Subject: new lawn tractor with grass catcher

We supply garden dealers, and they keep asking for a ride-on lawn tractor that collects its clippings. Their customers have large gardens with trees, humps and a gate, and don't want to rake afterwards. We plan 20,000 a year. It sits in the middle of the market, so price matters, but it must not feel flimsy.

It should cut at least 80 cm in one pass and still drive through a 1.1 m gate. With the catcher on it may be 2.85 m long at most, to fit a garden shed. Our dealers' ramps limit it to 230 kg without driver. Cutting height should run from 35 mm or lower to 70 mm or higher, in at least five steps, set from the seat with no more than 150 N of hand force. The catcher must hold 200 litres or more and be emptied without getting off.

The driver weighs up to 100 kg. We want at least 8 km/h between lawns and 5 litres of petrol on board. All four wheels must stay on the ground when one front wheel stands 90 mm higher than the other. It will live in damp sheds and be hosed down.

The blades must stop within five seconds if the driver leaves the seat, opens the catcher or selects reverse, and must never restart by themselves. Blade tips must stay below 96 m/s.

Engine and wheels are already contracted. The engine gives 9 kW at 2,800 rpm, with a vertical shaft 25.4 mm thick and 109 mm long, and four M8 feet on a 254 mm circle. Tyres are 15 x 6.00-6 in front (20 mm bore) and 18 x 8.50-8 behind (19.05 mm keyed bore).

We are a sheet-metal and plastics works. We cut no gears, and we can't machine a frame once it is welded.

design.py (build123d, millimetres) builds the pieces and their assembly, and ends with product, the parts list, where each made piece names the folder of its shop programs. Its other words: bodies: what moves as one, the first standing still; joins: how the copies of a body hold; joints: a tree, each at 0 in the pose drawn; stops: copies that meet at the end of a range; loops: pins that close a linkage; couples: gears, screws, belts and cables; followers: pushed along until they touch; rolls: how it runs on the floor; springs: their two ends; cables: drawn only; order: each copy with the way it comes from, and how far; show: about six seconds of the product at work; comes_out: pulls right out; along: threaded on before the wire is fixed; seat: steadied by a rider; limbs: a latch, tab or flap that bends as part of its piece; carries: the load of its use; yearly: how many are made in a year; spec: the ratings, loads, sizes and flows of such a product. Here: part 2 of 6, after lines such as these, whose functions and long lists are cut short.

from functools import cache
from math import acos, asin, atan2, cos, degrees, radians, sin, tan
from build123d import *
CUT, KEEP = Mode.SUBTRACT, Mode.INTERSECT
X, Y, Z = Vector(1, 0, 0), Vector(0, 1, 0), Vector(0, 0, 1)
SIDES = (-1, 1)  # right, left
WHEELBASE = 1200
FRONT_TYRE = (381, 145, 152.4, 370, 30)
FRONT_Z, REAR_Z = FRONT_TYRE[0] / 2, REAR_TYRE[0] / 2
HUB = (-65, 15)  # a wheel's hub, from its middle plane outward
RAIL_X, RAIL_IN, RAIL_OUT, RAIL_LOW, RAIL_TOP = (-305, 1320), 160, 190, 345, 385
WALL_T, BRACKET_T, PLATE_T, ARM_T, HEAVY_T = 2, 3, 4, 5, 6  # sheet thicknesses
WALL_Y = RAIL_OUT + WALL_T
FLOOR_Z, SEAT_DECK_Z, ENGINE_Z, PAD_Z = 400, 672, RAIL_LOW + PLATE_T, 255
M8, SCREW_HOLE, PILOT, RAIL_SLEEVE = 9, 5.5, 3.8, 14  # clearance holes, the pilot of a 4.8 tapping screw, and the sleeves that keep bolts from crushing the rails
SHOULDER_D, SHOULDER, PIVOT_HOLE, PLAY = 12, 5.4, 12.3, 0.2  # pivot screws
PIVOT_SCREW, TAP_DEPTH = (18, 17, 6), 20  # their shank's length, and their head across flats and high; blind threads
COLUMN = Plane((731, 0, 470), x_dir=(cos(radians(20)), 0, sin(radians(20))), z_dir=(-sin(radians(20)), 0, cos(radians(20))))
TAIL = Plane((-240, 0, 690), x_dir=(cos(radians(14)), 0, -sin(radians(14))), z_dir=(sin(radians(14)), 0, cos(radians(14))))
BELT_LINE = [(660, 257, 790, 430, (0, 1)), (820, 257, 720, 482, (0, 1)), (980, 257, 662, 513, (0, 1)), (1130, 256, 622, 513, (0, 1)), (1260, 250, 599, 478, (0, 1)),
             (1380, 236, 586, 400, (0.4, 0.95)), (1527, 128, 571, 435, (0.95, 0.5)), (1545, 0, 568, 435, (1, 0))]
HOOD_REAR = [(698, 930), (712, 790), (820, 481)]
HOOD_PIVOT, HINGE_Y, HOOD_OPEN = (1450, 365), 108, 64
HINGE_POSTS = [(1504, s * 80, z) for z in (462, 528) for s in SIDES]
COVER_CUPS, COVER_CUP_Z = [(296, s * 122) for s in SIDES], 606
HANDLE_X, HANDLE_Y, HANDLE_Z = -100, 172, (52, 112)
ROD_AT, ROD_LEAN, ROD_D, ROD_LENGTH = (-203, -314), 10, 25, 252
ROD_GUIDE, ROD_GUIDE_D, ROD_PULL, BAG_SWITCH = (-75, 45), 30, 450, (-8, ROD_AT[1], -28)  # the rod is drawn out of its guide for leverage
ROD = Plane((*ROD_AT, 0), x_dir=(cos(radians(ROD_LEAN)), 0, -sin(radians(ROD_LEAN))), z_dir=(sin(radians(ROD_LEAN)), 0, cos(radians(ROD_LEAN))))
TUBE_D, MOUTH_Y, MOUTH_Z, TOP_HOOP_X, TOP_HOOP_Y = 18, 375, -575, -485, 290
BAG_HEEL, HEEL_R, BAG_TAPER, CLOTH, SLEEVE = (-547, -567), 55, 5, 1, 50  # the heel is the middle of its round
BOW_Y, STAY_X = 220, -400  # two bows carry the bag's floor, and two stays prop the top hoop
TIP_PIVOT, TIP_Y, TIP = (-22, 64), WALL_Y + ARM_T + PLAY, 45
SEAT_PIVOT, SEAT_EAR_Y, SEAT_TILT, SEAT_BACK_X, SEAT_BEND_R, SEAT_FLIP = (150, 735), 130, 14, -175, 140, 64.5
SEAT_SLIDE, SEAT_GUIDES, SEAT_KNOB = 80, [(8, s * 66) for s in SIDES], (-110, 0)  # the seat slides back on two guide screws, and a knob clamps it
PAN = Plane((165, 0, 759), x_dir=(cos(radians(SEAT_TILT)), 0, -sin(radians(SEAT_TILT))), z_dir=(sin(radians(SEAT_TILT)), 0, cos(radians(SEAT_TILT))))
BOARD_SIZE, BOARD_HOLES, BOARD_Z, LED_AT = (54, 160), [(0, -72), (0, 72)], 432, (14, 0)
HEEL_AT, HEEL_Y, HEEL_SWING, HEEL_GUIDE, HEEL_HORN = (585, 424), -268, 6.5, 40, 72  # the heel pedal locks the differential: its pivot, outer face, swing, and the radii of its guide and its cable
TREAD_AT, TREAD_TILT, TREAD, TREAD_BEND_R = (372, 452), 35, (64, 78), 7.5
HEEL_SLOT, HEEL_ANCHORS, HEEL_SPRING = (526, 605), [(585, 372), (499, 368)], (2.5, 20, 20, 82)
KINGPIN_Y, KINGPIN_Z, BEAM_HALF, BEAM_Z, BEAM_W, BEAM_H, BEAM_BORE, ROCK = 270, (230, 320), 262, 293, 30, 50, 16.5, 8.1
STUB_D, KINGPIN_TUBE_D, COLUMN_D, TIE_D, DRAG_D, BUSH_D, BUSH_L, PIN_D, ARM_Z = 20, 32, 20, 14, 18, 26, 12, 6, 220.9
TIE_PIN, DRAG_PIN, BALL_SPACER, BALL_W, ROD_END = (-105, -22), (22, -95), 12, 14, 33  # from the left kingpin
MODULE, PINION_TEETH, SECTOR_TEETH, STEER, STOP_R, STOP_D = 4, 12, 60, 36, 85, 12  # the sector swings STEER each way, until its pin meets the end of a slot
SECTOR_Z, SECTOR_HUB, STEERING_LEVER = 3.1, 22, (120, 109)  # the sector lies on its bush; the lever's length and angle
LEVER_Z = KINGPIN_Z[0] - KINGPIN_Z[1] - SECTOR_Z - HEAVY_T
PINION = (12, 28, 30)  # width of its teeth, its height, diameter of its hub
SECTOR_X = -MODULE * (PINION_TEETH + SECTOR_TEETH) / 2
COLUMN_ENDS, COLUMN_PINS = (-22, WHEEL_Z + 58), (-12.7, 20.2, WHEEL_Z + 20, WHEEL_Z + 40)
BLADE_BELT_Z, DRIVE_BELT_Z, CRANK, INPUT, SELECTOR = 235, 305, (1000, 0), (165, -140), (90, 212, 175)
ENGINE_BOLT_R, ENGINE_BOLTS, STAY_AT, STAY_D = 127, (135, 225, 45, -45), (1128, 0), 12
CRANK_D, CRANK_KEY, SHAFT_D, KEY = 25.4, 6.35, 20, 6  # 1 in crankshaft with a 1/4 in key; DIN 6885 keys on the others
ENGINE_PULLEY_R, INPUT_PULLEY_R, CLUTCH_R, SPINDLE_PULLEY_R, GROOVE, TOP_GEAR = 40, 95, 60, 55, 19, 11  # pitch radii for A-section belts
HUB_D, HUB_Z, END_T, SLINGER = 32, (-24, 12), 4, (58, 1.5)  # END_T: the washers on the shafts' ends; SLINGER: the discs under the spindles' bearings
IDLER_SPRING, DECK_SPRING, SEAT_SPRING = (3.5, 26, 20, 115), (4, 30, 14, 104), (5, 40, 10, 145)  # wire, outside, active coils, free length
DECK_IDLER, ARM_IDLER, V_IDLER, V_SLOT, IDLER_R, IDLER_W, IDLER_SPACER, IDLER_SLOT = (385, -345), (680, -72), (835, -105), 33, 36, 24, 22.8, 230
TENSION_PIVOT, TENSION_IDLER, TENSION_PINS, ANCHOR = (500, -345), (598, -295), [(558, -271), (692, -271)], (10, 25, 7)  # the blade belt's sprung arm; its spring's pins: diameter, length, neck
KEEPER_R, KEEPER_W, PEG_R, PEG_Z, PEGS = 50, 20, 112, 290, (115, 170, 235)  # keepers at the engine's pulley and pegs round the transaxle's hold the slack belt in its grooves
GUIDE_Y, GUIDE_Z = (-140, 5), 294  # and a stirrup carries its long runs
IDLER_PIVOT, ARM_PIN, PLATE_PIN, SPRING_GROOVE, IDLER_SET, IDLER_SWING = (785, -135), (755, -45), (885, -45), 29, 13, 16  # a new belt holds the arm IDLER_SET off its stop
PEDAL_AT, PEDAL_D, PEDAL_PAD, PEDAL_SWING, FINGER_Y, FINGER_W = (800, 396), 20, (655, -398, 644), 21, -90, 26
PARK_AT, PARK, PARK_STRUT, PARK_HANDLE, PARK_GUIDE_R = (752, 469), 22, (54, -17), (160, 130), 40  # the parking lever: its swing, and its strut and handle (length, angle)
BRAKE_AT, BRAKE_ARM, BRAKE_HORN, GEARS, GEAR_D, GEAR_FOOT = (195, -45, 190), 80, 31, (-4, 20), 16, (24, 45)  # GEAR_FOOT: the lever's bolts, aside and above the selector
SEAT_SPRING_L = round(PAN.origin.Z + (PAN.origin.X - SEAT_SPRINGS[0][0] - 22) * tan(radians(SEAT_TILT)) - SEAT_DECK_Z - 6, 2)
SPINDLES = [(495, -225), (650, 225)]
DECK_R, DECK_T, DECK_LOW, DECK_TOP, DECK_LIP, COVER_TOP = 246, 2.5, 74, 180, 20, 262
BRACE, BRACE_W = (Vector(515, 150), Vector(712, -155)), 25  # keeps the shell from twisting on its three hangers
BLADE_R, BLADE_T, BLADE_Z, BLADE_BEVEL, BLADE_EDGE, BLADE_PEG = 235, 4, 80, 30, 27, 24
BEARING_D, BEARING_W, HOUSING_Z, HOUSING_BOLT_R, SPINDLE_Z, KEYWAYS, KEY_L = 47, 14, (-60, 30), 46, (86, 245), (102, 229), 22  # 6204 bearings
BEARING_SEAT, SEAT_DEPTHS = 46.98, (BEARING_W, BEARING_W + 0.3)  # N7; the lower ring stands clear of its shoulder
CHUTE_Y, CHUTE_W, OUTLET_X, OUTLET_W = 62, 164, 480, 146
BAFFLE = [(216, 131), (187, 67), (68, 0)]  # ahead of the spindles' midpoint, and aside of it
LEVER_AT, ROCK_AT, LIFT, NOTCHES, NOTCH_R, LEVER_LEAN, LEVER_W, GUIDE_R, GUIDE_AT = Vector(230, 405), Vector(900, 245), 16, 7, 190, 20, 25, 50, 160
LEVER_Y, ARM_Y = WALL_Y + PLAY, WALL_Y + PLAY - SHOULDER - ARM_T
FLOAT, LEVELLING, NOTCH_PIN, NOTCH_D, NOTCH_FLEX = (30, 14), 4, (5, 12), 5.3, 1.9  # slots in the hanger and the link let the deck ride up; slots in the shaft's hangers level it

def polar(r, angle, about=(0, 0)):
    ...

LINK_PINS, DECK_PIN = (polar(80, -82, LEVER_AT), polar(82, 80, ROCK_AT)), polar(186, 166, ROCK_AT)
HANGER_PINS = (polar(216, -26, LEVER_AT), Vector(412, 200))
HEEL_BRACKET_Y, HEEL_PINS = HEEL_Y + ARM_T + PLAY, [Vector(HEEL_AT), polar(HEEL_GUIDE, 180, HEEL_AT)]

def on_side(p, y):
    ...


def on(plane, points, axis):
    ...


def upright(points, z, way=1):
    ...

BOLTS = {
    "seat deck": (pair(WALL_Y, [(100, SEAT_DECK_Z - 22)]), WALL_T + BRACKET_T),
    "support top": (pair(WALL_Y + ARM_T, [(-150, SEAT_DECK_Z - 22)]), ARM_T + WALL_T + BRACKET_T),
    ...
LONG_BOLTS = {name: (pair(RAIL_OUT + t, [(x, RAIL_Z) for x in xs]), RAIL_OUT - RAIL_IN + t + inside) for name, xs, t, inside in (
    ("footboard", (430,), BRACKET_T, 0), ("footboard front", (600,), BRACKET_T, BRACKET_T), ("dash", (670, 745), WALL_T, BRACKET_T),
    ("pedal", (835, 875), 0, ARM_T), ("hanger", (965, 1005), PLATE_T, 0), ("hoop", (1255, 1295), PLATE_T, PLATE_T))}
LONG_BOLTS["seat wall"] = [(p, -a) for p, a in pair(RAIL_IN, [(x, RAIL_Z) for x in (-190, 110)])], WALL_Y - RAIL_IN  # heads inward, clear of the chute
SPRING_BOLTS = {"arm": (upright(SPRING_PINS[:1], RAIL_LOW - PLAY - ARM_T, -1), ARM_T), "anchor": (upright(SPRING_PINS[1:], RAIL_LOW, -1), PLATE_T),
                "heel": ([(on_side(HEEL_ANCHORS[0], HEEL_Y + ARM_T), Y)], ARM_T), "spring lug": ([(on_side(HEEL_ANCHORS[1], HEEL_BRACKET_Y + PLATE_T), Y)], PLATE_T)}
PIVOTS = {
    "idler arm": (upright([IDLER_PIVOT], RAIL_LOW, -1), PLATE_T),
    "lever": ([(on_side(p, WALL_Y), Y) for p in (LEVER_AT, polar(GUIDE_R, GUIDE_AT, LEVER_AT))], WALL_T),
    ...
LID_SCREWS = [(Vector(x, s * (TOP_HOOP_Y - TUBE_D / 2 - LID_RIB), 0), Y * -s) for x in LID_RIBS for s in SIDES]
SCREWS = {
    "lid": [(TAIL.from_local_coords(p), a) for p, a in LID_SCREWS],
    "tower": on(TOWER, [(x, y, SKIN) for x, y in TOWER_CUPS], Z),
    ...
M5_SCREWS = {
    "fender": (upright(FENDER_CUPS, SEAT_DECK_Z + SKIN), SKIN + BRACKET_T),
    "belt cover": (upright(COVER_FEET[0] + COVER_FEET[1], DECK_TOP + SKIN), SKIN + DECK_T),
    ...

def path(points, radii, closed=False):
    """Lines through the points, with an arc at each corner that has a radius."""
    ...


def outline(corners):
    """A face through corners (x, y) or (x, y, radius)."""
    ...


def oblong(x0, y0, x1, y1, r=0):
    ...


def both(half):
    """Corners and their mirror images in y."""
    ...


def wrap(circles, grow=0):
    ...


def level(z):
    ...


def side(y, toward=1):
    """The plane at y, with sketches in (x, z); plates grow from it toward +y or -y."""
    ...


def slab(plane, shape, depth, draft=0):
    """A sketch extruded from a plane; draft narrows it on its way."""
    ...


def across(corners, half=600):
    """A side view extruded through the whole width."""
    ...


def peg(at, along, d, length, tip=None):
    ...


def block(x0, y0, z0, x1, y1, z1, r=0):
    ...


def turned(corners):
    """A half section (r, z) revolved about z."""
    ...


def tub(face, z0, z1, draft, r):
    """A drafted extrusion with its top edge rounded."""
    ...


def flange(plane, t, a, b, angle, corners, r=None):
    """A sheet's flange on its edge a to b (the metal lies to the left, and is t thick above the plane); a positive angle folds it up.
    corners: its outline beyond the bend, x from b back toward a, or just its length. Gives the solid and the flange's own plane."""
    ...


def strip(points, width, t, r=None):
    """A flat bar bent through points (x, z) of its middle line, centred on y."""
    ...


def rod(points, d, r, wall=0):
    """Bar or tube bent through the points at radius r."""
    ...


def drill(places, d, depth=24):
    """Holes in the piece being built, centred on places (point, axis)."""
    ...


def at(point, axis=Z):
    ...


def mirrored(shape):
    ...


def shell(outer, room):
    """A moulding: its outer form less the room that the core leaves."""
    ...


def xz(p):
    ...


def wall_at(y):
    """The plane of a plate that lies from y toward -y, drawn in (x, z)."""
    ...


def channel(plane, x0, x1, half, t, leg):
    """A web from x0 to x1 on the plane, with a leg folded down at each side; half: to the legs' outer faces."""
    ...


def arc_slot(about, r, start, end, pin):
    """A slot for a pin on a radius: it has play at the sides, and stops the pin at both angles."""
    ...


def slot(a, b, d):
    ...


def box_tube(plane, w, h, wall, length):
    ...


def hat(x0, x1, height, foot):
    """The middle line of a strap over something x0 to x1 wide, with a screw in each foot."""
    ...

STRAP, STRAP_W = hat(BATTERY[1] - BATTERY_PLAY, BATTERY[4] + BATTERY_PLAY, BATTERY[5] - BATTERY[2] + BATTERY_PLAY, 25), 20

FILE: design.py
STIRRUP = hat(*GUIDE_Y, RAIL_TOP - GUIDE_Z, 19)


def hat_strap(line, screws):
    """Built along x, which lies across the tractor."""
    with BuildPart() as p:
        add(strip(line, STRAP_W, WALL_T))
        drill([((q.Y, 0, 0), Z) for q, _ in screws], SCREW_HOLE)
    return p.part


def make_battery_strap():
    return hat_strap(STRAP, M5_SCREWS["strap"][0])


def make_belt_guide():
    return hat_strap(STIRRUP, M5_SCREWS["belt guide"][0])

def path_hoop():
    return [(1330, -176, 320), (1545, -176, 320), (1606, 0, 320), (1545, 176, 320), (1330, 176, 320)], 28, [70, 260, 70], 1.5


def make_hoop():
    return rod(*path_hoop())


def make_hoop_plate():
    with BuildPart() as p:
        add(slab(side(0), [(1238, 300, 8), (1400, 300, 8), (1400, 340, 8), (1335, 345, 20), (1315, 382, 8), (1238, 382, 8)], PLATE_T))
        drill([((q.X, 0, q.Z), Y) for q, _ in LONG_BOLTS["hoop"][0][::2]], M8)
    return p.part


def make_hinge_strip():
    """Built along x; its z is the way from the left rail inward."""
    inward = RAIL_IN - HINGE_Y
    with BuildPart() as p:
        add(strip([(1238, 2), (1335, 2), (1410, inward + 2), (HOOD_PIVOT[0] + 15, inward + 2)], 28, PLATE_T))
        drill([((q.X, 0, 0), Z) for q, _ in LONG_BOLTS["hoop"][0][::2]] + [((HOOD_PIVOT[0], 0, inward), Z)], M8)
    return p.part


def make_hood_hinge():
    """It is screwed across the inside of the nose, and its two legs end in the hinge's eyes."""
    t, (x, _, low), top = BRACKET_T, HINGE_POSTS[0], HINGE_POSTS[-1][2] + 12
    u, v = top - HOOD_PIVOT[1], x - 2 * t - HOOD_PIVOT[0]
    with BuildPart() as p:
        add(channel(Plane((x - t, 0, 0), x_dir=Z, z_dir=X), low - 12, top, HINGE_Y + PLAY + t, t, [(top - low + 12, 8, 3), (u + 14, v - 14, 13), (u + 14, v + 14, 13), (u - 30, v + 14, 20), (0, 20, 4)]))
        drill(PIVOTS["hood"][0], PIVOT_HOLE)
        drill(SCREWS["hinge"], SCREW_HOLE)
    return p.part


def make_heat_shield():
    """A flat plate before the muffler, and a tray below it."""
    plane = level(272)
    with BuildPart() as p:
        add([*channel(plane, 1255, 1378, 112, 1, 14), slab(plane, oblong(1378, -100, 1384, 100), 1), flange(plane, 1, (1384, -100), (1384, 100), 90, 186)[0]])
        drill(M5_SCREWS["shield"][0], SCREW_HOLE)
    return p.part


# ---------------------------------------------------------------- front axle and steering
def tube(d, wall, length):
    with BuildPart() as p:
        with BuildSketch():
            Circle(d / 2)
            Circle(d / 2 - wall, mode=CUT)
        extrude(amount=length)
    return p.part


def make_beam():
    with BuildPart() as p:
        add(box_tube(Plane.XZ.offset(-BEAM_HALF), BEAM_W, BEAM_H, 3, 2 * BEAM_HALF))
        drill([((0, 0, 0), X)], BEAM_BORE, 40)
        drill(upright([(0, s * KINGPIN_Y) for s in SIDES], 0), KINGPIN_TUBE_D, 2 * BEAM_H)  # coped to the kingpin tubes
    return p.part


def make_kingpin_tube():
    length = KINGPIN_Z[1] - KINGPIN_Z[0]
    with BuildPart() as p:
        add(tube(KINGPIN_TUBE_D, 4, length))
        drill(upright([(0, 0)], 0) + upright([(0, 0)], length), BUSH_D, 2 * (BUSH_L + 1))  # H7 seats for the bushes
    return p.part


def make_pivot_sleeve():
    return tube(16, 1.5, BEAM_W + 1)


def make_ball_spacer():
    return tube(14, 1.5, BALL_SPACER)


def make_idler_spacer():
    return tube(18, 3.5, IDLER_SPACER)


STUB_PINS = (Vector(0, 0, KINGPIN_Z[1] + 10 - FRONT_Z), Vector(0, FRONT_TYRE[3] + HUB[1] + 7 - KINGPIN_Y, 0))


def path_stub_axle():
    return [STUB_PINS[0] + Z * 10, (0, 0, 0), STUB_PINS[1] + Y * 10], STUB_D, 30, 0


def make_stub_axle():
    with BuildPart() as p:
        add(rod(*path_stub_axle()))
        drill([(q, X) for q in STUB_PINS], PIN_D)
    return p.part


def make_stub_collar():
    return tube(38, (38 - STUB_D - 0.1) / 2, BRACKET_T)


def lever_plate(eyes, holes, t=ARM_T):
    """A stamped arm: a band round its eyes (x, y, r), with holes (x, y, d)."""
    with BuildPart() as p:
        add(slab(Plane.XY, wrap(eyes), t))
        for x, y, d in holes:
            drill([((x, y, 0), Z)], d)
    return p.part


def make_right_steering_arm():
    return lever_plate([(0, 0, 20), (TIE_PIN[0], -TIE_PIN[1], 15)], [(0, 0, STUB_D + 0.1), (TIE_PIN[0], -TIE_PIN[1], 10.2)], HEAVY_T)


def make_left_steering_arm():
    return lever_plate([(0, 0, 20), (*TIE_PIN, 15), (-48, -72, -34), (*DRAG_PIN, 15)], [(0, 0, STUB_D + 0.1), (*TIE_PIN, 10.2), (*DRAG_PIN, 10.2)], HEAVY_T)


BALL = BALL_SPACER + BALL_W / 2
TIE_BALLS = [Vector(WHEELBASE + TIE_PIN[0], s * (KINGPIN_Y + TIE_PIN[1]), ARM_Z - BALL) for s in SIDES]
TIE_LENGTH = 2 * (TIE_BALLS[1].Y - ROD_END)
SECTOR = COLUMN.location * Pos(SECTOR_X, 0)
DRAG_BALLS = [(SECTOR * Pos(polar(*STEERING_LEVER) + Z * (LEVER_Z - BALL))).position, Vector(WHEELBASE + DRAG_PIN[0], KINGPIN_Y + DRAG_PIN[1], ARM_Z + HEAVY_T + BALL)]
DRAG_WAYS = [COLUMN.x_dir, polar(1, 193)]


def path_drag_link():
    """It arches over the rock shaft and dips under the beam, and clears both at any tilt and lock."""
    (a, b), (u, v) = DRAG_BALLS, DRAG_WAYS
    return [a + u * ROD_END, a + u * 66, (1000, 126, 287), b + v * 140, b + v * ROD_END], DRAG_D, 36, 0


def tapped_ends(points, d, depth):
    """The threads in both ends of a bar, with the drilled run-out."""
    bore = {8: 6.8, 10: 8.5}[d]
    hole = turned([(0, 0), (d / 2, 0), (d / 2, depth), (bore / 2, depth), (bore / 2, depth + 2.5), (0, depth + 2.5 + 0.3 * bore)])
    return [at(points[i], Vector(points[k]) - Vector(points[i])) * hole for i, k in ((0, 1), (-1, -2))]


def make_drag_link():
    return shell(rod(*path_drag_link()), tapped_ends(path_drag_link()[0], 10, TAP_DEPTH))


def make_tie_rod():
    return shell(peg((0, 0, 0), Z, TIE_D, TIE_LENGTH), tapped_ends([(0, 0, 0), (0, 0, TIE_LENGTH)], 10, TAP_DEPTH))


def make_column():
    with BuildPart() as p:
        add(tube(COLUMN_D, 2, COLUMN_ENDS[1] - COLUMN_ENDS[0]).moved(Pos(0, 0, COLUMN_ENDS[0])))
        drill([((0, 0, z), X) for z in COLUMN_PINS], PIN_D)
    return p.part

def teeth(count, angles, addendum, dedendum):
    """Involute teeth of 20 degrees at these angles, with 0.4 of backlash: edges from the first root to the last."""
    pitch = MODULE * count / 2
    base, inv = pitch * cos(radians(20)), lambda a: degrees(tan(a) - a)
    half = lambda r: 90 / count - degrees(0.1 / pitch) + inv(radians(20)) - inv(acos(min(base / r, 1)))
    root, tip = pitch - dedendum, pitch + addendum
    low, edges = max(root, base), []
    for a in angles:
        flanks = [[polar(r, a + s * half(r)) for r in (low, (low + tip) / 2, tip)] for s in SIDES]
        feet = [polar(root, a + s * half(root)) for s in SIDES]
        edges += [Edge.make_line(edges[-1] @ 1, feet[0])] if edges else []
        edges += [Edge.make_line(feet[0], flanks[0][0])] if low > root else []
        edges += [Edge.make_three_point_arc(*flanks[0]), Edge.make_line(flanks[0][2], flanks[1][2]), Edge.make_three_point_arc(*flanks[1][::-1])]
        edges += [Edge.make_line(flanks[1][0], feet[1])] if low > root else []
    return edges


def pinion_outline():
    edges = teeth(PINION_TEETH, range(0, 360, 360 // PINION_TEETH), MODULE, MODULE)
    return Face(Wire([*edges, Edge.make_line(edges[-1] @ 1, edges[0] @ 0)]))


def make_pinion():
    wide, high, hub = PINION
    with BuildPart() as p:
        add([slab(Plane.XY, pinion_outline(), wide), peg((0, 0, 0), Z, hub, high)])
        drill([((0, 0, 0), Z)], COLUMN_D + 0.1, 2 * high)
        drill([((0, 0, COLUMN_PINS[1] - PLAY), X)], PIN_D, hub + 2)
    return p.part


def make_sector():
    edges = teeth(SECTOR_TEETH, [(k + 0.5) * 360 / SECTOR_TEETH for k in range(-8, 8)], 0.75 * MODULE, 1.25 * MODULE)
    back = path([edges[-1] @ 1, (-36, 0), edges[0] @ 0], [0, 20, 0])
    with BuildPart() as p:
        add(slab(Plane.XY, Face(Wire([*edges, *back.edges()])), ARM_T))
        drill([((0, 0, 0), Z)], STUB_D + 0.1)
        drill([((STOP_R, 0, 0), Z)], STOP_D + 0.1)
    return p.part


def make_stop_pin():
    return peg((0, 0, 0), Z, STOP_D, 14)


SECTOR_PIN = SECTOR_Z + ARM_T + SECTOR_HUB / 2

def make_sector_hub():
    with BuildPart() as p:
        add(tube(30, 4.9, SECTOR_HUB))
        drill([((0, 0, SECTOR_HUB / 2), Y)], PIN_D, 32)
    return p.part


def make_sector_shaft():
    with BuildPart() as p:
        add(peg((0, 0, LEVER_Z), Z, STUB_D, SECTOR_PIN + SECTOR_HUB / 2 - LEVER_Z))
        drill([((0, 0, SECTOR_PIN), Y)], PIN_D)
    return p.part


def make_steering_lever():
    tip = xz(polar(*STEERING_LEVER))
    return lever_plate([(0, 0, 20), (*tip, 15)], [(0, 0, STUB_D + 0.1), (*tip, 10.2)], HEAVY_T)


def make_pivot_screw():
    """Built on the face of its shoulder; thread M8."""
    length, flats, high = PIVOT_SCREW
    with BuildPart() as p:
        add([peg((0, 0, 0), -Z, 8, length), peg((0, 0, 0), Z, SHOULDER_D, SHOULDER)])
        with BuildSketch(level(SHOULDER)):
            RegularPolygon(flats / 2, 6, major_radius=False)
        extrude(amount=high)
    return p.part


# ---------------------------------------------------------------- drive and controls
def path_pedal():
    """From its shaft it runs out under the ramp, up past the ramp's edge, and back over the footboard."""
    (x, z), (px, py, pz) = PEDAL_AT, PEDAL_PAD
    return [(x, WALL_Y + 9, z), (x, -250, z), (x + 88, py, z - 10), (x + 24, py, pz - 14), (px, py, pz), (px, py + 116, pz)], PEDAL_D, 30, 0


def make_pedal():
    return rod(*path_pedal())


def horn(lower):
    """A plate on the pedal's shaft: a horn above, and the corners of one half below."""
    half = [*lower, (20, 10, 8), (9, 44, 6)]
    with BuildPart() as p:
        add(slab(Plane.XY, [*half, *((-x, y, r) for x, y, r in reversed(half))], HEAVY_T))
        drill([((0, 0, 0), Z)], PEDAL_D + 0.1)
    return p.part


def make_pedal_finger():
    """It pushes the idler arm, and its horn pulls the brake cable."""
    with BuildPart() as p:
        add(horn([(FINGER_W / 2, -68, 3), (FINGER_W / 2, -24, 6), (20, -12, 8)]))
        drill([((0, BRAKE_HORN, 0), Z)], 6)
    return p.part


def make_parking_horn():
    return horn([(20, -20, 16)])


def make_pedal_bearing():
    bolts = [(q.X, q.Z) for q, _ in LONG_BOLTS["pedal"][0][::2]]
    return lever_plate([(*PEDAL_AT, 19), (*bolts[0], 13), (*bolts[1], 13)], [(*PEDAL_AT, PEDAL_D + 0.4), *((*q, M8) for q in bolts)])


def make_parking_lever():
    """Pushed forward, its strut drops behind the horn of the pressed pedal; it falls back when the pedal is pressed again."""
    lean = PARK_HANDLE[1]
    eyes = [(polar(*PARK_HANDLE), 10), (polar(PARK_GUIDE_R, lean + PARK), 14), (Vector(), 14), (polar(*PARK_STRUT), 6), (polar(50, lean - 66), -30)]
    with BuildPart() as p:
        add(slab(Plane.XY, wrap([(*xz(q), r) for q, r in eyes]), ARM_T))
        add(slab(Plane.XY, arc_slot((0, 0), PARK_GUIDE_R, lean, lean + PARK, SHOULDER_D), ARM_T), mode=CUT)  # its ends stop the lever
        drill([((0, 0, 0), Z)], PIVOT_HOLE)
    return p.part


KEEPER = [(ENGINE_BOLT_R + 12, BRACKET_T / 2), (KEEPER_R + BRACKET_T / 2, BRACKET_T / 2), (KEEPER_R + BRACKET_T / 2, RAIL_LOW - DRIVE_BELT_Z + 10)]


def make_belt_keeper():
    """Built upside down, on the crank's axis; an engine bolt holds it."""
    with BuildPart() as p:
        add(strip(KEEPER, KEEPER_W, BRACKET_T))
        drill([((ENGINE_BOLT_R, 0, 0), Z)], M8)
    return p.part


def make_belt_peg():
    return tube(14, 2.5, 30)


def make_idler_arm():
    """Built as it lies on its stop."""
    (ax, ay), (kx, ky), front = IDLER_PIVOT, ARM_IDLER, PEDAL_AT[0] - FINGER_W / 2
    with BuildPart() as p:
        add(slab(Plane.XY, [(ax - 10, ay - 18, 12), (ax + 18, ay - 18, 14), (ax + 18, ay + 14, 6), (front, ay + 26, 6), (front, -33, 6), (kx + 55, -31, 10), (kx - 20, ky + 12, 14), (kx - 14, ky - 16, 12)], ARM_T))
        drill(upright([IDLER_PIVOT], 0), PIVOT_HOLE)
        drill(upright([ARM_IDLER], 0), 10.2)
        drill(upright([ARM_PIN], 0), M8)
    return p.part


GROOVES = [q - a * SPRING_GROOVE for ((q, a),), _ in SPRING_BOLTS.values()]
SPRING_WAY = (GROOVES[1] - GROOVES[0]).normalized()
HOOK = 2.8 + IDLER_SPRING[0] / 2  # from an anchor's axis to the middle of the wire in its groove
SPRING_ENDS = GROOVES[0] - SPRING_WAY * HOOK, GROOVES[1] + SPRING_WAY * HOOK
IDLER_SPRING_L = round((SPRING_ENDS[1] - SPRING_ENDS[0]).length, 2)

HEEL_WAY = (GROOVES[3] - GROOVES[2]).normalized()
HEEL_SPRING_ENDS = GROOVES[2] - HEEL_WAY * HOOK, GROOVES[3] + HEEL_WAY * HOOK
HEEL_SPRING_L = round((HEEL_SPRING_ENDS[1] - HEEL_SPRING_ENDS[0]).length, 2)
TENSION_Z = BLADE_BELT_Z - IDLER_W / 2 - PLAY  # the top of the blade belt's arm
DECK_HOOK, DECK_GROOVE = (ANCHOR[2] + DECK_SPRING[0]) / 2, (TENSION_Z - DECK_TOP) / 2
DECK_SPRING_ENDS = [Vector(*q, DECK_TOP + DECK_GROOVE) + X * s * DECK_HOOK for q, s in zip(TENSION_PINS, SIDES)]
DECK_SPRING_L = (DECK_SPRING_ENDS[1] - DECK_SPRING_ENDS[0]).length


def hooked_spring(size, length, hook):
    """Its hooks go round the anchors."""
    with BuildPart() as p:
        add(tube(size[1], size[0], length))
        drill([((0, 0, z), Y) for z in (hook, length - hook)], 2 * hook, 2 * size[1])
    return p.part


def make_idler_spring():
    return hooked_spring(IDLER_SPRING, IDLER_SPRING_L, HOOK)


def make_deck_spring():
    return hooked_spring(DECK_SPRING, DECK_SPRING_L, DECK_HOOK)


def make_heel_spring():
    return hooked_spring(HEEL_SPRING, HEEL_SPRING_L, HOOK)


TREAD_EDGE = [xz(polar(s * TREAD[0] / 2, -TREAD_TILT, polar(TREAD_BEND_R, 90 - TREAD_TILT, TREAD_AT))) for s in SIDES]


def heel_tread():
    return flange(wall_at(HEEL_Y + ARM_T), ARM_T, *TREAD_EDGE, 90, [(TREAD[0], TREAD[1], 12), (0, TREAD[1], 12)], TREAD_BEND_R)


def make_heel_pedal():
    """Its horn reaches through the footboard and pulls the lock's cable."""
    (x, z), plane = HEEL_AT, wall_at(HEEL_Y + ARM_T)
    (rx, rz), (fx, fz) = TREAD_EDGE
    with BuildPart() as p:
        add(slab(plane, [(rx + 10, rz + 9, 5), (rx, rz), (fx, fz), (fx + 4, fz + 3, 2), (x - 56, z - 15, 20), (x - 13, z - 15, 6), (x - 13, z - HEEL_HORN - 12, 12), (x + 13, z - HEEL_HORN - 12, 12), (x + 15, z + 15, 15), (x - 56, z + 20, 20), (fx + 10, fz + 28, 20)], ARM_T))
        add(heel_tread()[0])
        add(slab(plane, arc_slot(HEEL_AT, HEEL_GUIDE, 180 - HEEL_SWING, 180, SHOULDER_D), ARM_T), mode=CUT)  # its ends stop the pedal
        drill(PIVOTS["heel"][0][:1], PIVOT_HOLE)
        drill(SPRING_BOLTS["heel"][0], M8)
        drill([((x, HEEL_Y, z - HEEL_HORN), Y)], 6)
    return p.part


def make_heel_bracket():
    """It stands in the footboard's slot."""
    (x0, x1), foot, top = HEEL_SLOT, FLOOR_Z - BRACKET_T, HEEL_AT[1] + 12
    with BuildPart() as p:
        add(slab(Plane.XY, [(x1 - 1, top, 10), (x0 + 1, top, 10), (x0 + 1, foot, 2), (x1 - 1, foot, 2)], PLATE_T))
        drill([(q, Z) for q in HEEL_PINS], M8)
    return p.part


def make_spring_lug():
    """It hangs under the footboard bar and anchors the heel pedal's spring."""
    x, z = HEEL_ANCHORS[1]
    with BuildPart() as p:
        add(slab(Plane.XY, [(x + 13, RAIL_TOP, 2), (x - 13, RAIL_TOP, 2), (x - 13, z - 13, 12), (x + 13, z - 13, 12)], PLATE_T))
        drill([((x, z, 0), Z)], M8)
    return p.part


def make_tension_arm():
    return lever_plate([(*TENSION_PIVOT, 21), (*TENSION_IDLER, 16), (*TENSION_PINS[0], 13)], [(*TENSION_PIVOT, 25.1), (*TENSION_IDLER, 10.2), (*TENSION_PINS[0], ANCHOR[0] + 0.1)])


def make_tension_hub():
    """It turns on an idler spacer, greased."""
    return tube(25, 3.4, IDLER_SPACER - 2 * PLAY)


def make_anchor_pad():
    """It spreads the spring's pull on the deck."""
    return tube(34, (34 - ANCHOR[0] - 0.1) / 2, PLATE_T)


def make_seat_spring():
    return tube(SEAT_SPRING[1], SEAT_SPRING[0], SEAT_SPRING_L)


def path_gear_lever():
    x, y, z = Vector(SELECTOR) + Y * (ARM_T + GEAR_D / 2)
    return [(x, y, z + 15), (x, y, 474), (x, 320, 562), (x, 320, 780)], GEAR_D, 32, 0


def make_gear_lever():
    return rod(*path_gear_lever())


def make_gear_foot():
    """Built on the selector's axis; the lever is welded along both its sides."""
    x, z = GEAR_FOOT
    return lever_plate([(0, 24, 14), (x, z, 13), (0, 76, 14), (-x, z, 13)], [(s * x, z, M8) for s in SIDES])


def groove_root(r):
    return r - 6.5 / tan(radians(GROOVE))


def dish(r, up, out):
    """The line of a pulley half's face, up above its underside and out beyond its pitch radius: flat, then the groove's flank."""
    knee, slope = groove_root(r) - up * tan(radians(GROOVE / 2)), tan(radians(GROOVE))
    return [(0, up), (knee, up, 8 - up), (r + out, up + (r + out - knee) * slope)]


def pulley_half(r):
    with BuildPart() as p:
        add(turned(dish(r, 0, 7) + dish(r, WALL_T, 7)[::-1]))
        drill([((0, 0, 0), Z)], HUB_D + 0.1)
    return p.part


def make_spindle_pulley_half():
    return pulley_half(SPINDLE_PULLEY_R)


def make_input_pulley_half():
    return pulley_half(INPUT_PULLEY_R)


def keyed_bore(d, key, z0, z1, over=0.05):
    return [peg((0, 0, z0), Z, d + over, z1 - z0), block(0, -key / 2, z0, d / 2 + key / 2 - 0.2, key / 2, z1)]


def make_pulley_hub():
    return shell(peg((0, 0, HUB_Z[0]), Z, HUB_D, HUB_Z[1] - HUB_Z[0]), keyed_bore(SHAFT_D, KEY, *HUB_Z, 0.03))


# ---------------------------------------------------------------- deck
def deck_form(w, lip):
    """The die's side of the draw (w = 0), or the punch's."""
    pan = tub(wrap([(*c, DECK_R - w) for c in SPINDLES]), DECK_LOW + DECK_T - w, DECK_TOP - w, 3, 25 - w)
    body = pan.fuse(slab(level(DECK_LOW - 20), wrap([(*c, DECK_R + lip) for c in SPINDLES]), 20 + DECK_T - w)).clean()
    return body.fillet(10 + w, [e for e in pan.faces().sort_by(Axis.Z)[0].edges() for e in [min(body.edges(), key=lambda q: (q @ 0.5 - e @ 0.5).length)]])


def deck_holes():
    return [*((Vector(*c, DECK_TOP), 57) for c in SPINDLES), *((q, M8) for q, _ in BOLTS["housing"][0]), *((q, SCREW_HOLE) for q, _ in M5_SCREWS["belt cover"][0])]


OUTLET = oblong(250, CHUTE_Y - OUTLET_W / 2, OUTLET_X, CHUTE_Y + OUTLET_W / 2, 6)


def make_deck_shell():
    with BuildPart() as p:
        add(deck_form(0, DECK_LIP))
        add([deck_form(DECK_T, DECK_LIP + 5), block(0, -600, 0, 1000, 600, DECK_LOW - 10), slab(level(0), OUTLET, 200)], mode=CUT)
        for point, d in deck_holes():
            drill([(point, Z)], d)
    return p.part


def slope(x, z, angle):
    """A plane across the outlet that climbs rearward from (x, z)."""
    return Plane((x, CHUTE_Y, z), x_dir=(cos(radians(angle)), 0, -sin(radians(angle))), z_dir=(sin(radians(angle)), 0, cos(radians(angle))))


def make_outlet_roof():
    """It reaches into the chute, which rests on it."""
    t, angle, length = DECK_T, 31, 224
    plane, drop = slope(OUTLET_X + 12, DECK_TOP, angle), lambda u: u * tan(radians(angle)) - t
    with BuildPart() as p:
        add(channel(plane, -length, -30, OUTLET_W / 2 + t, t, [(length - 30, 30, 4), (126, drop(156)), (0, drop(30))]))
        add(slab(plane, oblong(-30, t - OUTLET_W / 2, 0, OUTLET_W / 2 - t), t))
    return p.part


def make_outlet_ramp():
    """It laps over the chute's floor, and its legs over the roof's."""
    plane, length = slope(388, DECK_LOW + 4, 36), 182
    with BuildPart() as p:
        add(channel(Plane(plane.origin, x_dir=plane.x_dir, z_dir=-plane.z_dir), -length, 0, OUTLET_W / 2, DECK_T, [(length, 12, 4), (68, 88, 4), (0, 20, 4)]))
    return p.part


def make_deck_baffle():
    """It follows both blade circles into the gap between them, and turns the two streams rearward."""
    return strip(BAFFLE + [(x, -y) for x, y in BAFFLE[-2::-1]], DECK_TOP - DECK_LOW - 2 * DECK_T, DECK_T, 2 * DECK_T)


def make_deck_brace():
    return box_tube(Plane.XY, BRACE_W, BRACE_W, 2, round((BRACE[1] - BRACE[0]).length))


def make_deck_bracket():
    x, z = xz(DECK_PIN)
    with BuildPart() as p:
        add(slab(Plane.XY, [(698, DECK_TOP), (738, DECK_TOP), (x + 15, z + 15, 14), (x - 15, z + 15, 14)], ARM_T))
        drill([((x, z, 0), Z)], PIVOT_HOLE)
    return p.part


def make_deck_lug():
    with BuildPart() as p:
        add(slab(Plane.XY, [(-2, DECK_TOP - HANGER_PINS[1].Y), (48, DECK_TOP - HANGER_PINS[1].Y), (12, 14, 11), (-14, 14, 11), (-14, -10, 8)], ARM_T))
        drill([((0, 0, 0), Z)], M8)
    return p.part


def make_idler_bracket():
    """One carries the sprung arm; on the other, the fixed idler slides to fit the belt."""
    top = BLADE_BELT_Z - IDLER_W / 2 - IDLER_SPACER - DECK_TOP
    with BuildPart() as p:
        add(channel(level(top - BRACKET_T), -28, 28, 28, BRACKET_T, top - 2 * BRACKET_T))
        with BuildSketch(level(top)):
            SlotOverall(33, 10.4)
        extrude(amount=-BRACKET_T, mode=CUT)
    return p.part

def form_housing():
    """As cast, built on the underside of its flange."""
    low, top = HOUSING_Z
    seat = BEARING_D / 2 - 0.5
    with BuildPart() as outer:
        add(turned([(0, low), (26.6, low), (28, 0), (60, 0), (59.7, 6, 1.5), (28, 6, 2), (27.2, top), (0, top)]))
        rib = slab(Plane.YZ, [(-2.5, 5), (2.5, 5), (1.5, top), (-1.5, top)], 60) & across([(20, 5), (58, 5), (26, top - 3), (20, top - 3)])
        add([rib.rotate(Axis.Z, a) for a in (0, 120, 240)] + [block(54, -8, 0, 60, 8, 3)])  # ribs, and a land for the gate
    with BuildPart() as room:
        add(turned([(0, low - 1), (seat, low - 1), (seat - 0.5, low + BEARING_W - 0.5), (21.5, low + BEARING_W - 0.5), (20.2, 0), (21, top - BEARING_W + 0.5), (seat - 0.5, top - BEARING_W + 0.5), (seat, top + 1), (0, top + 1)]))
        add([peg(polar(HOUSING_BOLT_R, a) - Z, Z, M8 + 0.7, 8, M8 - 0.1) for a in (60, 180, 300)])
    return outer.part, room.part


def make_housing():
    with BuildPart() as p:
        add(shell(*form_housing()))
        add([peg((0, 0, HOUSING_Z[0]), Z, BEARING_SEAT, SEAT_DEPTHS[1]), peg((0, 0, HOUSING_Z[1]), -Z, BEARING_SEAT, SEAT_DEPTHS[0])], mode=CUT)
    return p.part


SHOULDERS, SPINDLE_COLLAR = (DECK_TOP + HOUSING_Z[0] + BEARING_W, DECK_TOP + HOUSING_Z[1] - BEARING_W), 25


def keyway(d, key, z, length):
    """A seat for a parallel key on the +x side of a shaft; the same solid, key high, is the key."""
    return slab(Plane((d / 2 - key / 2 - 0.5, 0, z), x_dir=Z, z_dir=X), wrap([(s * (length - key) / 2, 0, key / 2) for s in SIDES]), key)


def make_spindle():
    low, top = SPINDLE_Z
    with BuildPart() as p:
        add([peg((0, 0, low), Z, SHAFT_D + 0.01, top - low), peg((0, 0, SHOULDERS[0]), Z, SPINDLE_COLLAR, SHOULDERS[1] - SHOULDERS[0])])
        chamfer([e for e in p.edges().filter_by(GeomType.CIRCLE) if min(abs(e.center().Z - z) for z in SPINDLE_Z) < 0.1], 1)
        add([*tapped_ends([(0, 0, low), (0, 0, top)], 8, TAP_DEPTH), *(keyway(SHAFT_D, KEY, z, KEY_L) for z in KEYWAYS)], mode=CUT)
    return p.part


def make_slinger():
    """It throws grass and grit off the lower bearing's seal."""
    return tube(SLINGER[0], (SLINGER[0] - SHAFT_D - 0.2) / 2, SLINGER[1])


def make_blade_hub():
    top = DECK_TOP + HOUSING_Z[0] - 1 - SLINGER[1] - BLADE_Z - BLADE_T
    with BuildPart() as p:
        add([slab(Plane.XY, wrap([(s * 14, 0, 20) for s in SIDES]), 8), peg((0, 0, 0), Z, 34, top), *(peg((s * BLADE_PEG, 0, 0), -Z, 8, 3.5) for s in SIDES)])
        add(keyed_bore(SHAFT_D, KEY, 0, top, 0.1), mode=CUT)
    return p.part

def blade_blank():
    tip, back = (BLADE_R ** 2 - BLADE_EDGE ** 2) ** 0.5, -20
    half = [(140, back), (226, back), (tip, back + 8, 3), (tip, BLADE_EDGE), (125, BLADE_EDGE), (118, 20, 3)]
    with BuildPart() as p:
        add(slab(Plane.XY, half + [(-x, -y, *r) for x, y, *r in half], BLADE_T))
        wing = flange(Plane.XY, BLADE_T, half[0], half[1], 35, [(78, 18, 4), (3, 26, 4)], 10)[0]  # blows the clippings up the chute
        add([wing, wing.rotate(Axis.Z, 180)])
        drill([((s * BLADE_PEG, 0, 0), Z) for s in SIDES], 8.2)
        drill([((0, 0, 0), Z)], 8.4)
    return p.part


def make_right_blade():
    bevel = slab(Plane.YZ.offset(100), [(BLADE_EDGE, 0.5), (BLADE_EDGE, 5), (BLADE_EDGE - 4.5 / tan(radians(BLADE_BEVEL)), 5)], 140)
    return shell(blade_blank(), [bevel, bevel.rotate(Axis.Z, 180)])


def make_left_blade():
    return mirrored(make_right_blade())


# ---------------------------------------------------------------- lift
def make_rock_shaft():
    return peg((0, 0, -200), Z, 20, 400)


def make_lift_arm():
    return lever_plate([(*xz(ROCK_AT), 19), (*xz(DECK_PIN), 14)], [(*xz(ROCK_AT), 20.1), (*xz(DECK_PIN), M8)])


def make_lift_crank():
    return lever_plate([(*xz(ROCK_AT), 19), (*xz(LINK_PINS[1]), 13), (*xz(DECK_PIN), 14)], [(*xz(ROCK_AT), 20.1), (*xz(LINK_PINS[1]), M8), (*xz(DECK_PIN), M8)])


def make_shaft_hanger():
    with BuildPart() as p:
        add(slab(Plane.XY, [(878, 223, 18), (925, 223, 15), (1020, 345, 15), (1020, 384, 6), (950, 384, 6), (950, 296, 20), (915, 269, 15), (878, 269, 18)], PLATE_T))
        drill([(ROCK_AT, Z)], 20.3)
        add([slab(Plane.XY, slot((q.X, q.Z - LEVELLING), (q.X, q.Z + LEVELLING), M8), PLATE_T) for q, _ in LONG_BOLTS["hanger"][0][::2]], mode=CUT)
    return p.part


def link(start, end, pin, waist=()):
    """A flat link, with a slot from its start to the pin and a hole in its end."""
    with BuildPart() as p:
        add(lever_plate([(*xz(start), 15), *waist, (*xz(end), 15)], [(*xz(end), PIVOT_HOLE)]))
        add(slab(Plane.XY, slot(start, pin, PIVOT_HOLE), ARM_T), mode=CUT)
    return p.part


def make_lift_link():
    """The deck's weight pushes it against the lever's pin, at the front of its slot; the waist clears the hanger's nut."""
    rear, front = LINK_PINS
    return link(rear - X * FLOAT[1], front, rear, [(HANGER_PINS[0].X, HANGER_PINS[0].Y - 70, -80)])


def make_deck_hanger():
    """It hangs on the lever's pin by the top of its slot."""
    top, foot = HANGER_PINS
    return link(top, foot, top + (foot - top).normalized() * FLOAT[0])


LEVER = Plane((LEVER_AT.X, LEVER_Y + ARM_T, LEVER_AT.Y), x_dir=(cos(radians(LEVER_LEAN)), 0, sin(radians(LEVER_LEAN))), z_dir=-Y)


def lever_top():
    return flange(LEVER, ARM_T, (LEVER_W / 2, NOTCH_R + 22), (-LEVER_W / 2, NOTCH_R + 22), -15, 185, 10)


def make_lift_lever():
    w, here = LEVER_W / 2, lambda q: xz(LEVER.to_local_coords(on_side(q, LEVER_Y)))
    (lx, ly), (hx, hy) = here(LINK_PINS[0]), here(HANGER_PINS[0])
    with BuildPart() as p:
        add(slab(LEVER, [(w, NOTCH_R + 22), (-w, NOTCH_R + 22), (-w, 24, 3), (-w - 10, 24, 3), (-w - 10, 64, 4), (-62, 48, 20), (-72, 0, 20), (lx - 17, ly - 14, 12), (lx + 14, ly - 16, 10), (30, -72, 10),
                         (hx - 4, hy - 21, 13), (hx + 21, hy - 1, 13), (w + 8, 6, 10), (w, 30, 20)], ARM_T))
        add(lever_top()[0])
        add(slab(wall_at(LEVER_Y + ARM_T), arc_slot(LEVER_AT, GUIDE_R, GUIDE_AT, GUIDE_AT + LIFT, SHOULDER_D), ARM_T), mode=CUT)  # its ends stop the lift
        drill(PIVOTS["lever"][0][:1], PIVOT_HOLE)
        drill(PIVOTS["link rear"][0] + PIVOTS["hanger top"][0], M8)
        drill(on(LEVER, [(0, NOTCH_R, 0)], Z), NOTCH_PIN[0])
    return p.part


# ---------------------------------------------------------------- seat and catcher
COVER_BRACKET = [(x, z - BRACKET_T / 2) for x, z in ((175, SEAT_DECK_Z - BRACKET_T), (208, SEAT_DECK_Z - BRACKET_T), (208, COVER_CUP_Z), (COVER_CUPS[0][0] + 9, COVER_CUP_Z))]


def make_seat_bracket():
    """Built under the pivot; the leg's outer face is y = 0."""
    t, up = PLATE_T, SEAT_PIVOT[1] - SEAT_DECK_Z - 2 * PLATE_T
    with BuildPart() as p:
        add(slab(Plane.XY, [(-36, -2 * t), (-36, -44, 5), (36, -44, 5), (36, -2 * t)], t))
        add(flange(Plane.XY, t, (36, -2 * t), (-36, -2 * t), 90, [(72, up - 41, 6), (48, up + 14, 12), (24, up + 14, 12), (0, up - 41, 6)])[0])  # its shoulder stops the raised seat
        drill([((x, -30, 0), Z) for x in (-15, 15)] + [((0, 0, up + 2 * t), Y)], M8)
    return p.part


def make_seat_plate():
    """It hinges on the brackets and lies on the springs; the ends of its slots stop the sliding seat."""
    t, y, ear = ARM_T, SEAT_EAR_Y + PLAY - ARM_T, [(48, 36, 14), (12, 36, 14)]
    with BuildPart() as p:
        add(slab(PAN, [(-296, -y, 20), (22, -y), (22, 10 - y), (34, 10 - y, 4), (34, y - 10, 4), (22, y - 10), (22, y), (-296, y, 20)], t))
        add([flange(PAN, t, (-38, -y), (22, -y), -90, ear)[0], flange(PAN, t, (22, y), (-38, y), -90, ear)[0]])
        add([slab(PAN, slot((u - 0.15, v), (u + 0.15 - SEAT_SLIDE, v), PIVOT_HOLE), t) for u, v in SEAT_GUIDES], mode=CUT)
        add(slab(PAN, slot(SEAT_KNOB, Vector(SEAT_KNOB) - X * SEAT_SLIDE, M8), t), mode=CUT)
        drill(PIVOTS["seat"][0], PIVOT_HOLE)
    return p.part


def make_seat_pan():
    t, y, plane, bend = PLATE_T, 112, PAN.offset(ARM_T), 90 - SEAT_TILT
    corner = PAN.to_local_coords(on_side(seat_line(0)[1][:2], 0)).X + SEAT_BEND_R * tan(radians(bend / 2))
    with BuildPart() as p:
        add(slab(plane, [(corner, -y), (34, -y, 10), (34, y, 10), (corner, y)], t))
        add(flange(plane, t, (corner, y), (corner, -y), bend, [(2 * y - 15, 140, 30), (15, 140, 30)], SEAT_BEND_R)[0])
        drill(on(plane, [*SEAT_GUIDES, SEAT_KNOB], Z), M8)
    return p.part


def make_cover_bracket():
    with BuildPart() as p:
        add(strip(COVER_BRACKET, STRAP_W, BRACKET_T))
        drill([((COVER_CUPS[0][0], 0, COVER_CUP_Z), Z)], 5)
    return p.part


MOUTH_X, SLEEVE_R, COPE = -TUBE_D / 2 - CLOTH, TUBE_D / 2 + CLOTH, 4  # COPE: from the axis of a tube to the end of one that meets it


def path_mouth_hoop():
    x = MOUTH_X
    return [(x, 0.5, MOUTH_Z), (x, MOUTH_Y, MOUTH_Z), (x, MOUTH_Y, 0), (x, -MOUTH_Y, 0), (x, -MOUTH_Y, MOUTH_Z), (x, -0.5, MOUTH_Z)], TUBE_D, 45, 2


def path_top_hoop():
    return [(x, s * TOP_HOOP_Y, 0) for x, s in ((MOUTH_X - COPE, -1), (TOP_HOOP_X, -1), (TOP_HOOP_X, 1), (MOUTH_X - COPE, 1))], TUBE_D, 45, 2


def path_handle():
    return [(HANDLE_X, s * HANDLE_Y, z) for s, z in ((-1, HANDLE_Z[0]), (-1, HANDLE_Z[1]), (1, HANDLE_Z[1]), (1, HANDLE_Z[0]))], 14, 28, 0


def path_bow():
    """Built in the middle plane, from the mouth hoop round the heel to the top hoop."""
    ends, r = [Vector(MOUTH_X, 0, MOUTH_Z), Vector(TOP_HOOP_X, 0, 0)], HEEL_R - SLEEVE_R
    heel = on_side(bag_line(-SLEEVE_R + 0.001)[1], 0)
    first, last = (q + (heel - q).normalized() * (COPE + 2.5) for q in ends)  # shallow copes, so that it goes in between the hoops
    return [first, heel, last], TUBE_D, r, 2


STAY = Vector(MOUTH_X, 0, MOUTH_Z), Vector(STAY_X, 0, 0)


def coped(bar, tubes):
    """Its ends are cut to the tubes (point, axis) that it meets."""
    with BuildPart() as p:
        add(bar)
        drill(tubes, TUBE_D, 3 * TUBE_D)
    return p.part


BOW_COPES, TOP_COPES = [(STAY[0], Y), (Vector(TOP_HOOP_X, 0, 0), Y)], [(Vector(MOUTH_X, s * TOP_HOOP_Y, 0), Y) for s in SIDES]
STAY_L, STAY_PLACE = (STAY[1] - STAY[0]).length, Plane(STAY[0], x_dir=Y, z_dir=STAY[1] - STAY[0])
STAY_COPES = [(Vector(), X), (Z * STAY_L, STAY_PLACE.to_local_coords(STAY[0] + X))]


def make_floor_bow():
    return coped(rod(*path_bow()), BOW_COPES)


def make_catcher_stay():
    return coped(tube(TUBE_D, 2, STAY_L - 2 * COPE).moved(Pos(0, 0, COPE)), STAY_COPES)


def make_mouth_hoop():
    return rod(*path_mouth_hoop())


def make_top_hoop():
    with BuildPart() as p:
        add(coped(rod(*path_top_hoop()), TOP_COPES))
        drill(LID_SCREWS, PILOT, 12)
    return p.part


ROD_PINS = (ROD_GUIDE[1] + PIN_D / 2, ROD_GUIDE[0] - PIN_D / 2 - ROD_PULL)  # they stop it on the guide's ends


def make_tipping_rod():
    foot = ROD_PINS[1] - 12
    with BuildPart() as p:
        add(tube(ROD_D, 3, ROD_LENGTH - foot).moved(Pos(0, 0, foot)))
        drill([((0, 0, z), X) for z in ROD_PINS], PIN_D, 2 * ROD_D)
    return p.part


def make_rod_guide():
    return tube(ROD_GUIDE_D, 2, ROD_GUIDE[1] - ROD_GUIDE[0])


def make_rod_arm():
    """It leads the rod's moment into the mouth hoop, and its nose presses the catcher switch."""
    top, foot = (ROD.from_local_coords((ROD_GUIDE_D / 2, 0, z)) for z in (30, -65))
    with BuildPart() as p:
        add(slab(Plane.XY, [(top.X, top.Z), (foot.X, foot.Z), (BAG_SWITCH[0], -42, 4), (BAG_SWITCH[0], -8), (MOUTH_X, 0), (-14, 13, 2)], ARM_T))
        drill([((MOUTH_X, 0, 0), Z)], TUBE_D)
    return p.part


def make_handle():
    return shell(rod(*path_handle()), tapped_ends(path_handle()[0], 8, TAP_DEPTH))


def make_catcher_lug():
    x, z = TIP_PIVOT
    with BuildPart() as p:
        add(slab(Plane.XY, [(x - 14, -6, 6), (-16, -6), (MOUTH_X, 0), (-6, 7), (-6, 40, 20), (x + 14, z + 14, 13), (x - 14, z + 14, 13)], ARM_T))
        drill([((MOUTH_X, 0, 0), Z)], TUBE_D)
        drill([((x, z, 0), Z)], M8)
    return p.part


def make_catcher_support():
    """It lies on a seat wall and reaches through the rear plate. The catcher hangs in its open cradle, and tips until the mouth hoop meets its tail."""
    x, z = TIP_PIVOT
    bolts = [TAIL.to_local_coords(BOLTS[name][0][0][0]) for name in ("support top", "support foot")]
    bar = Vector(x, z) + Vector(MOUTH_X - x, -z).rotate(Axis.Z, -TIP)
    way = (bar - Vector(x, z)).normalized()
    stop = bar - way.rotate(Axis.Z, 90) * (TUBE_D / 2 + 0.02)
    tail = [(*xz(stop + way * 5 - way.rotate(Axis.Z, 90) * 12), 4), (*xz(stop + way * 5), 2), (*xz(stop - way * 20), 10)]
    with BuildPart() as p:
        add(slab(Plane.XY, [*tail, (14, 30, 12), (50, -112, 12), (78, -112, 12), (115, -10, 14), (-4, z - 4, 20), (x + 14, z + 6, 3), (x - 14, z + 6, 3), (x - 22, z - 14, 20)], ARM_T))
        add(slab(Plane.XY, slot(TIP_PIVOT, (x, z + 20), PIVOT_HOLE), ARM_T), mode=CUT)
        drill([((q.X, q.Z, 0), Z) for q in bolts], M8)
    return p.part


BAG_SIDE = Plane(Vector(MOUTH_X, MOUTH_Y) + polar(SLEEVE_R, 90 + BAG_TAPER), x_dir=polar(1, BAG_TAPER), z_dir=polar(1, BAG_TAPER - 90))


def bag_line(grow):
    """The bag's floor and back in side view: from the mouth's lower sleeve round the heel to the top hoop's sleeve."""
    band = wrap([(MOUTH_X, MOUTH_Z, SLEEVE_R), (TOP_HOOP_X, 0, SLEEVE_R), (*BAG_HEEL, HEEL_R)], grow)
    lines = band.edges().filter_by(GeomType.LINE).sort_by(Axis.X)
    back, floor = (sorted((e @ 0, e @ 1), key=lambda p: p.X) for e in (lines[0], lines.sort_by(Axis.Y)[0]))
    heel = Axis(back[0], back[0] - back[1]).intersect(Axis(floor[0], floor[0] - floor[1]))
    return [xz(floor[1] + (floor[1] - heel).normalized() * 8), xz(heel), xz(back[1] + (back[1] - heel).normalized() * 3)]


def make_bag_side():
    """Polyester mesh; built flat, x forward and y up."""
    flat = lambda x: (x - BAG_SIDE.origin.X) / cos(radians(BAG_TAPER))
    (x0, z0), (x1, z1), (x2, z2) = bag_line(CLOTH)
    return slab(Plane.XY, [(flat(x0), z0), (flat(x0), -45), (flat(x2 + (x1 - x2) * 0.06), z2 + (z1 - z2) * 0.06), (flat(x1), z1, HEEL_R + CLOTH)], -CLOTH)


def make_bag_wrap():
    """The bag's floor and back."""
    edge = lambda x: (x, BAG_SIDE.origin.Y + (x - BAG_SIDE.origin.X) * tan(radians(BAG_TAPER)))
    with BuildPart() as p:
        add(strip(bag_line(CLOTH / 2), 800, CLOTH, HEEL_R))
        add(slab(level(-700), both([edge(10), edge(-700)])[::-1], 800), mode=KEEP)
    return p.part


def make_bag_sleeve():
    """A loop of cloth round a straight of the frame, stitched to the bag."""
    return tube(2 * SLEEVE_R, CLOTH, SLEEVE)


def make_board():
    with BuildPart() as p:
        with BuildSketch():
            Rectangle(*BOARD_SIZE)
            with Locations(*BOARD_HOLES):
                Circle(1.6, mode=CUT)
        extrude(amount=1.6)
    return p.part


# ---------------------------------------------------------------- bodywork: each moulding is an outer form and the room inside it
def hood_ring(height, inset):
    """A loop round the hood's plan; both are functions of the belt line's and the arch's height."""
    half = [Vector(x - nx * inset(b, a), y - ny * inset(b, a), height(b, a)) for x, y, b, a, (nx, ny) in BELT_LINE]
    ring = half + [Vector(p.X, -p.Y, p.Z) for p in half[-2::-1]]
    spline = lambda a, b: Edge.make_spline(ring[a:b + 1], parameters=list(range(b - a + 1)))
    return Wire([spline(0, 5), Edge.make_line(*ring[5:7]), spline(6, 8), Edge.make_line(*ring[8:10]), spline(9, 14), Edge.make_line(ring[14], ring[0])])


def belt_cut(z):
    """All that lies between the belt line and the height z."""
    line = [Vector(x, h) for x, _, h, *_ in BELT_LINE[:-1]] + [Vector(1600, 564)]
    return across(Face(Wire([Edge.make_spline(line), *path([line[-1], (1600, z), (600, z), (600, line[0].Y), line[0]], [0] * 5).edges()])))


def behind_hood():
    return across([(640, 930), *HOOD_REAR, (880, 300), (640, 300)])


def both_sides(solid):
    return [solid, mirrored(solid)]


def grown(corners, by):
    return Face(outline(corners).outer_wire().offset_2d(by))


def post(point, way=Z):
    """A hollow boss that stands on the point, for a tapping screw."""
    return peg(point, way, 9, 46, 10) - peg(point, way, PILOT + 0.1, 46, PILOT - 0.7)
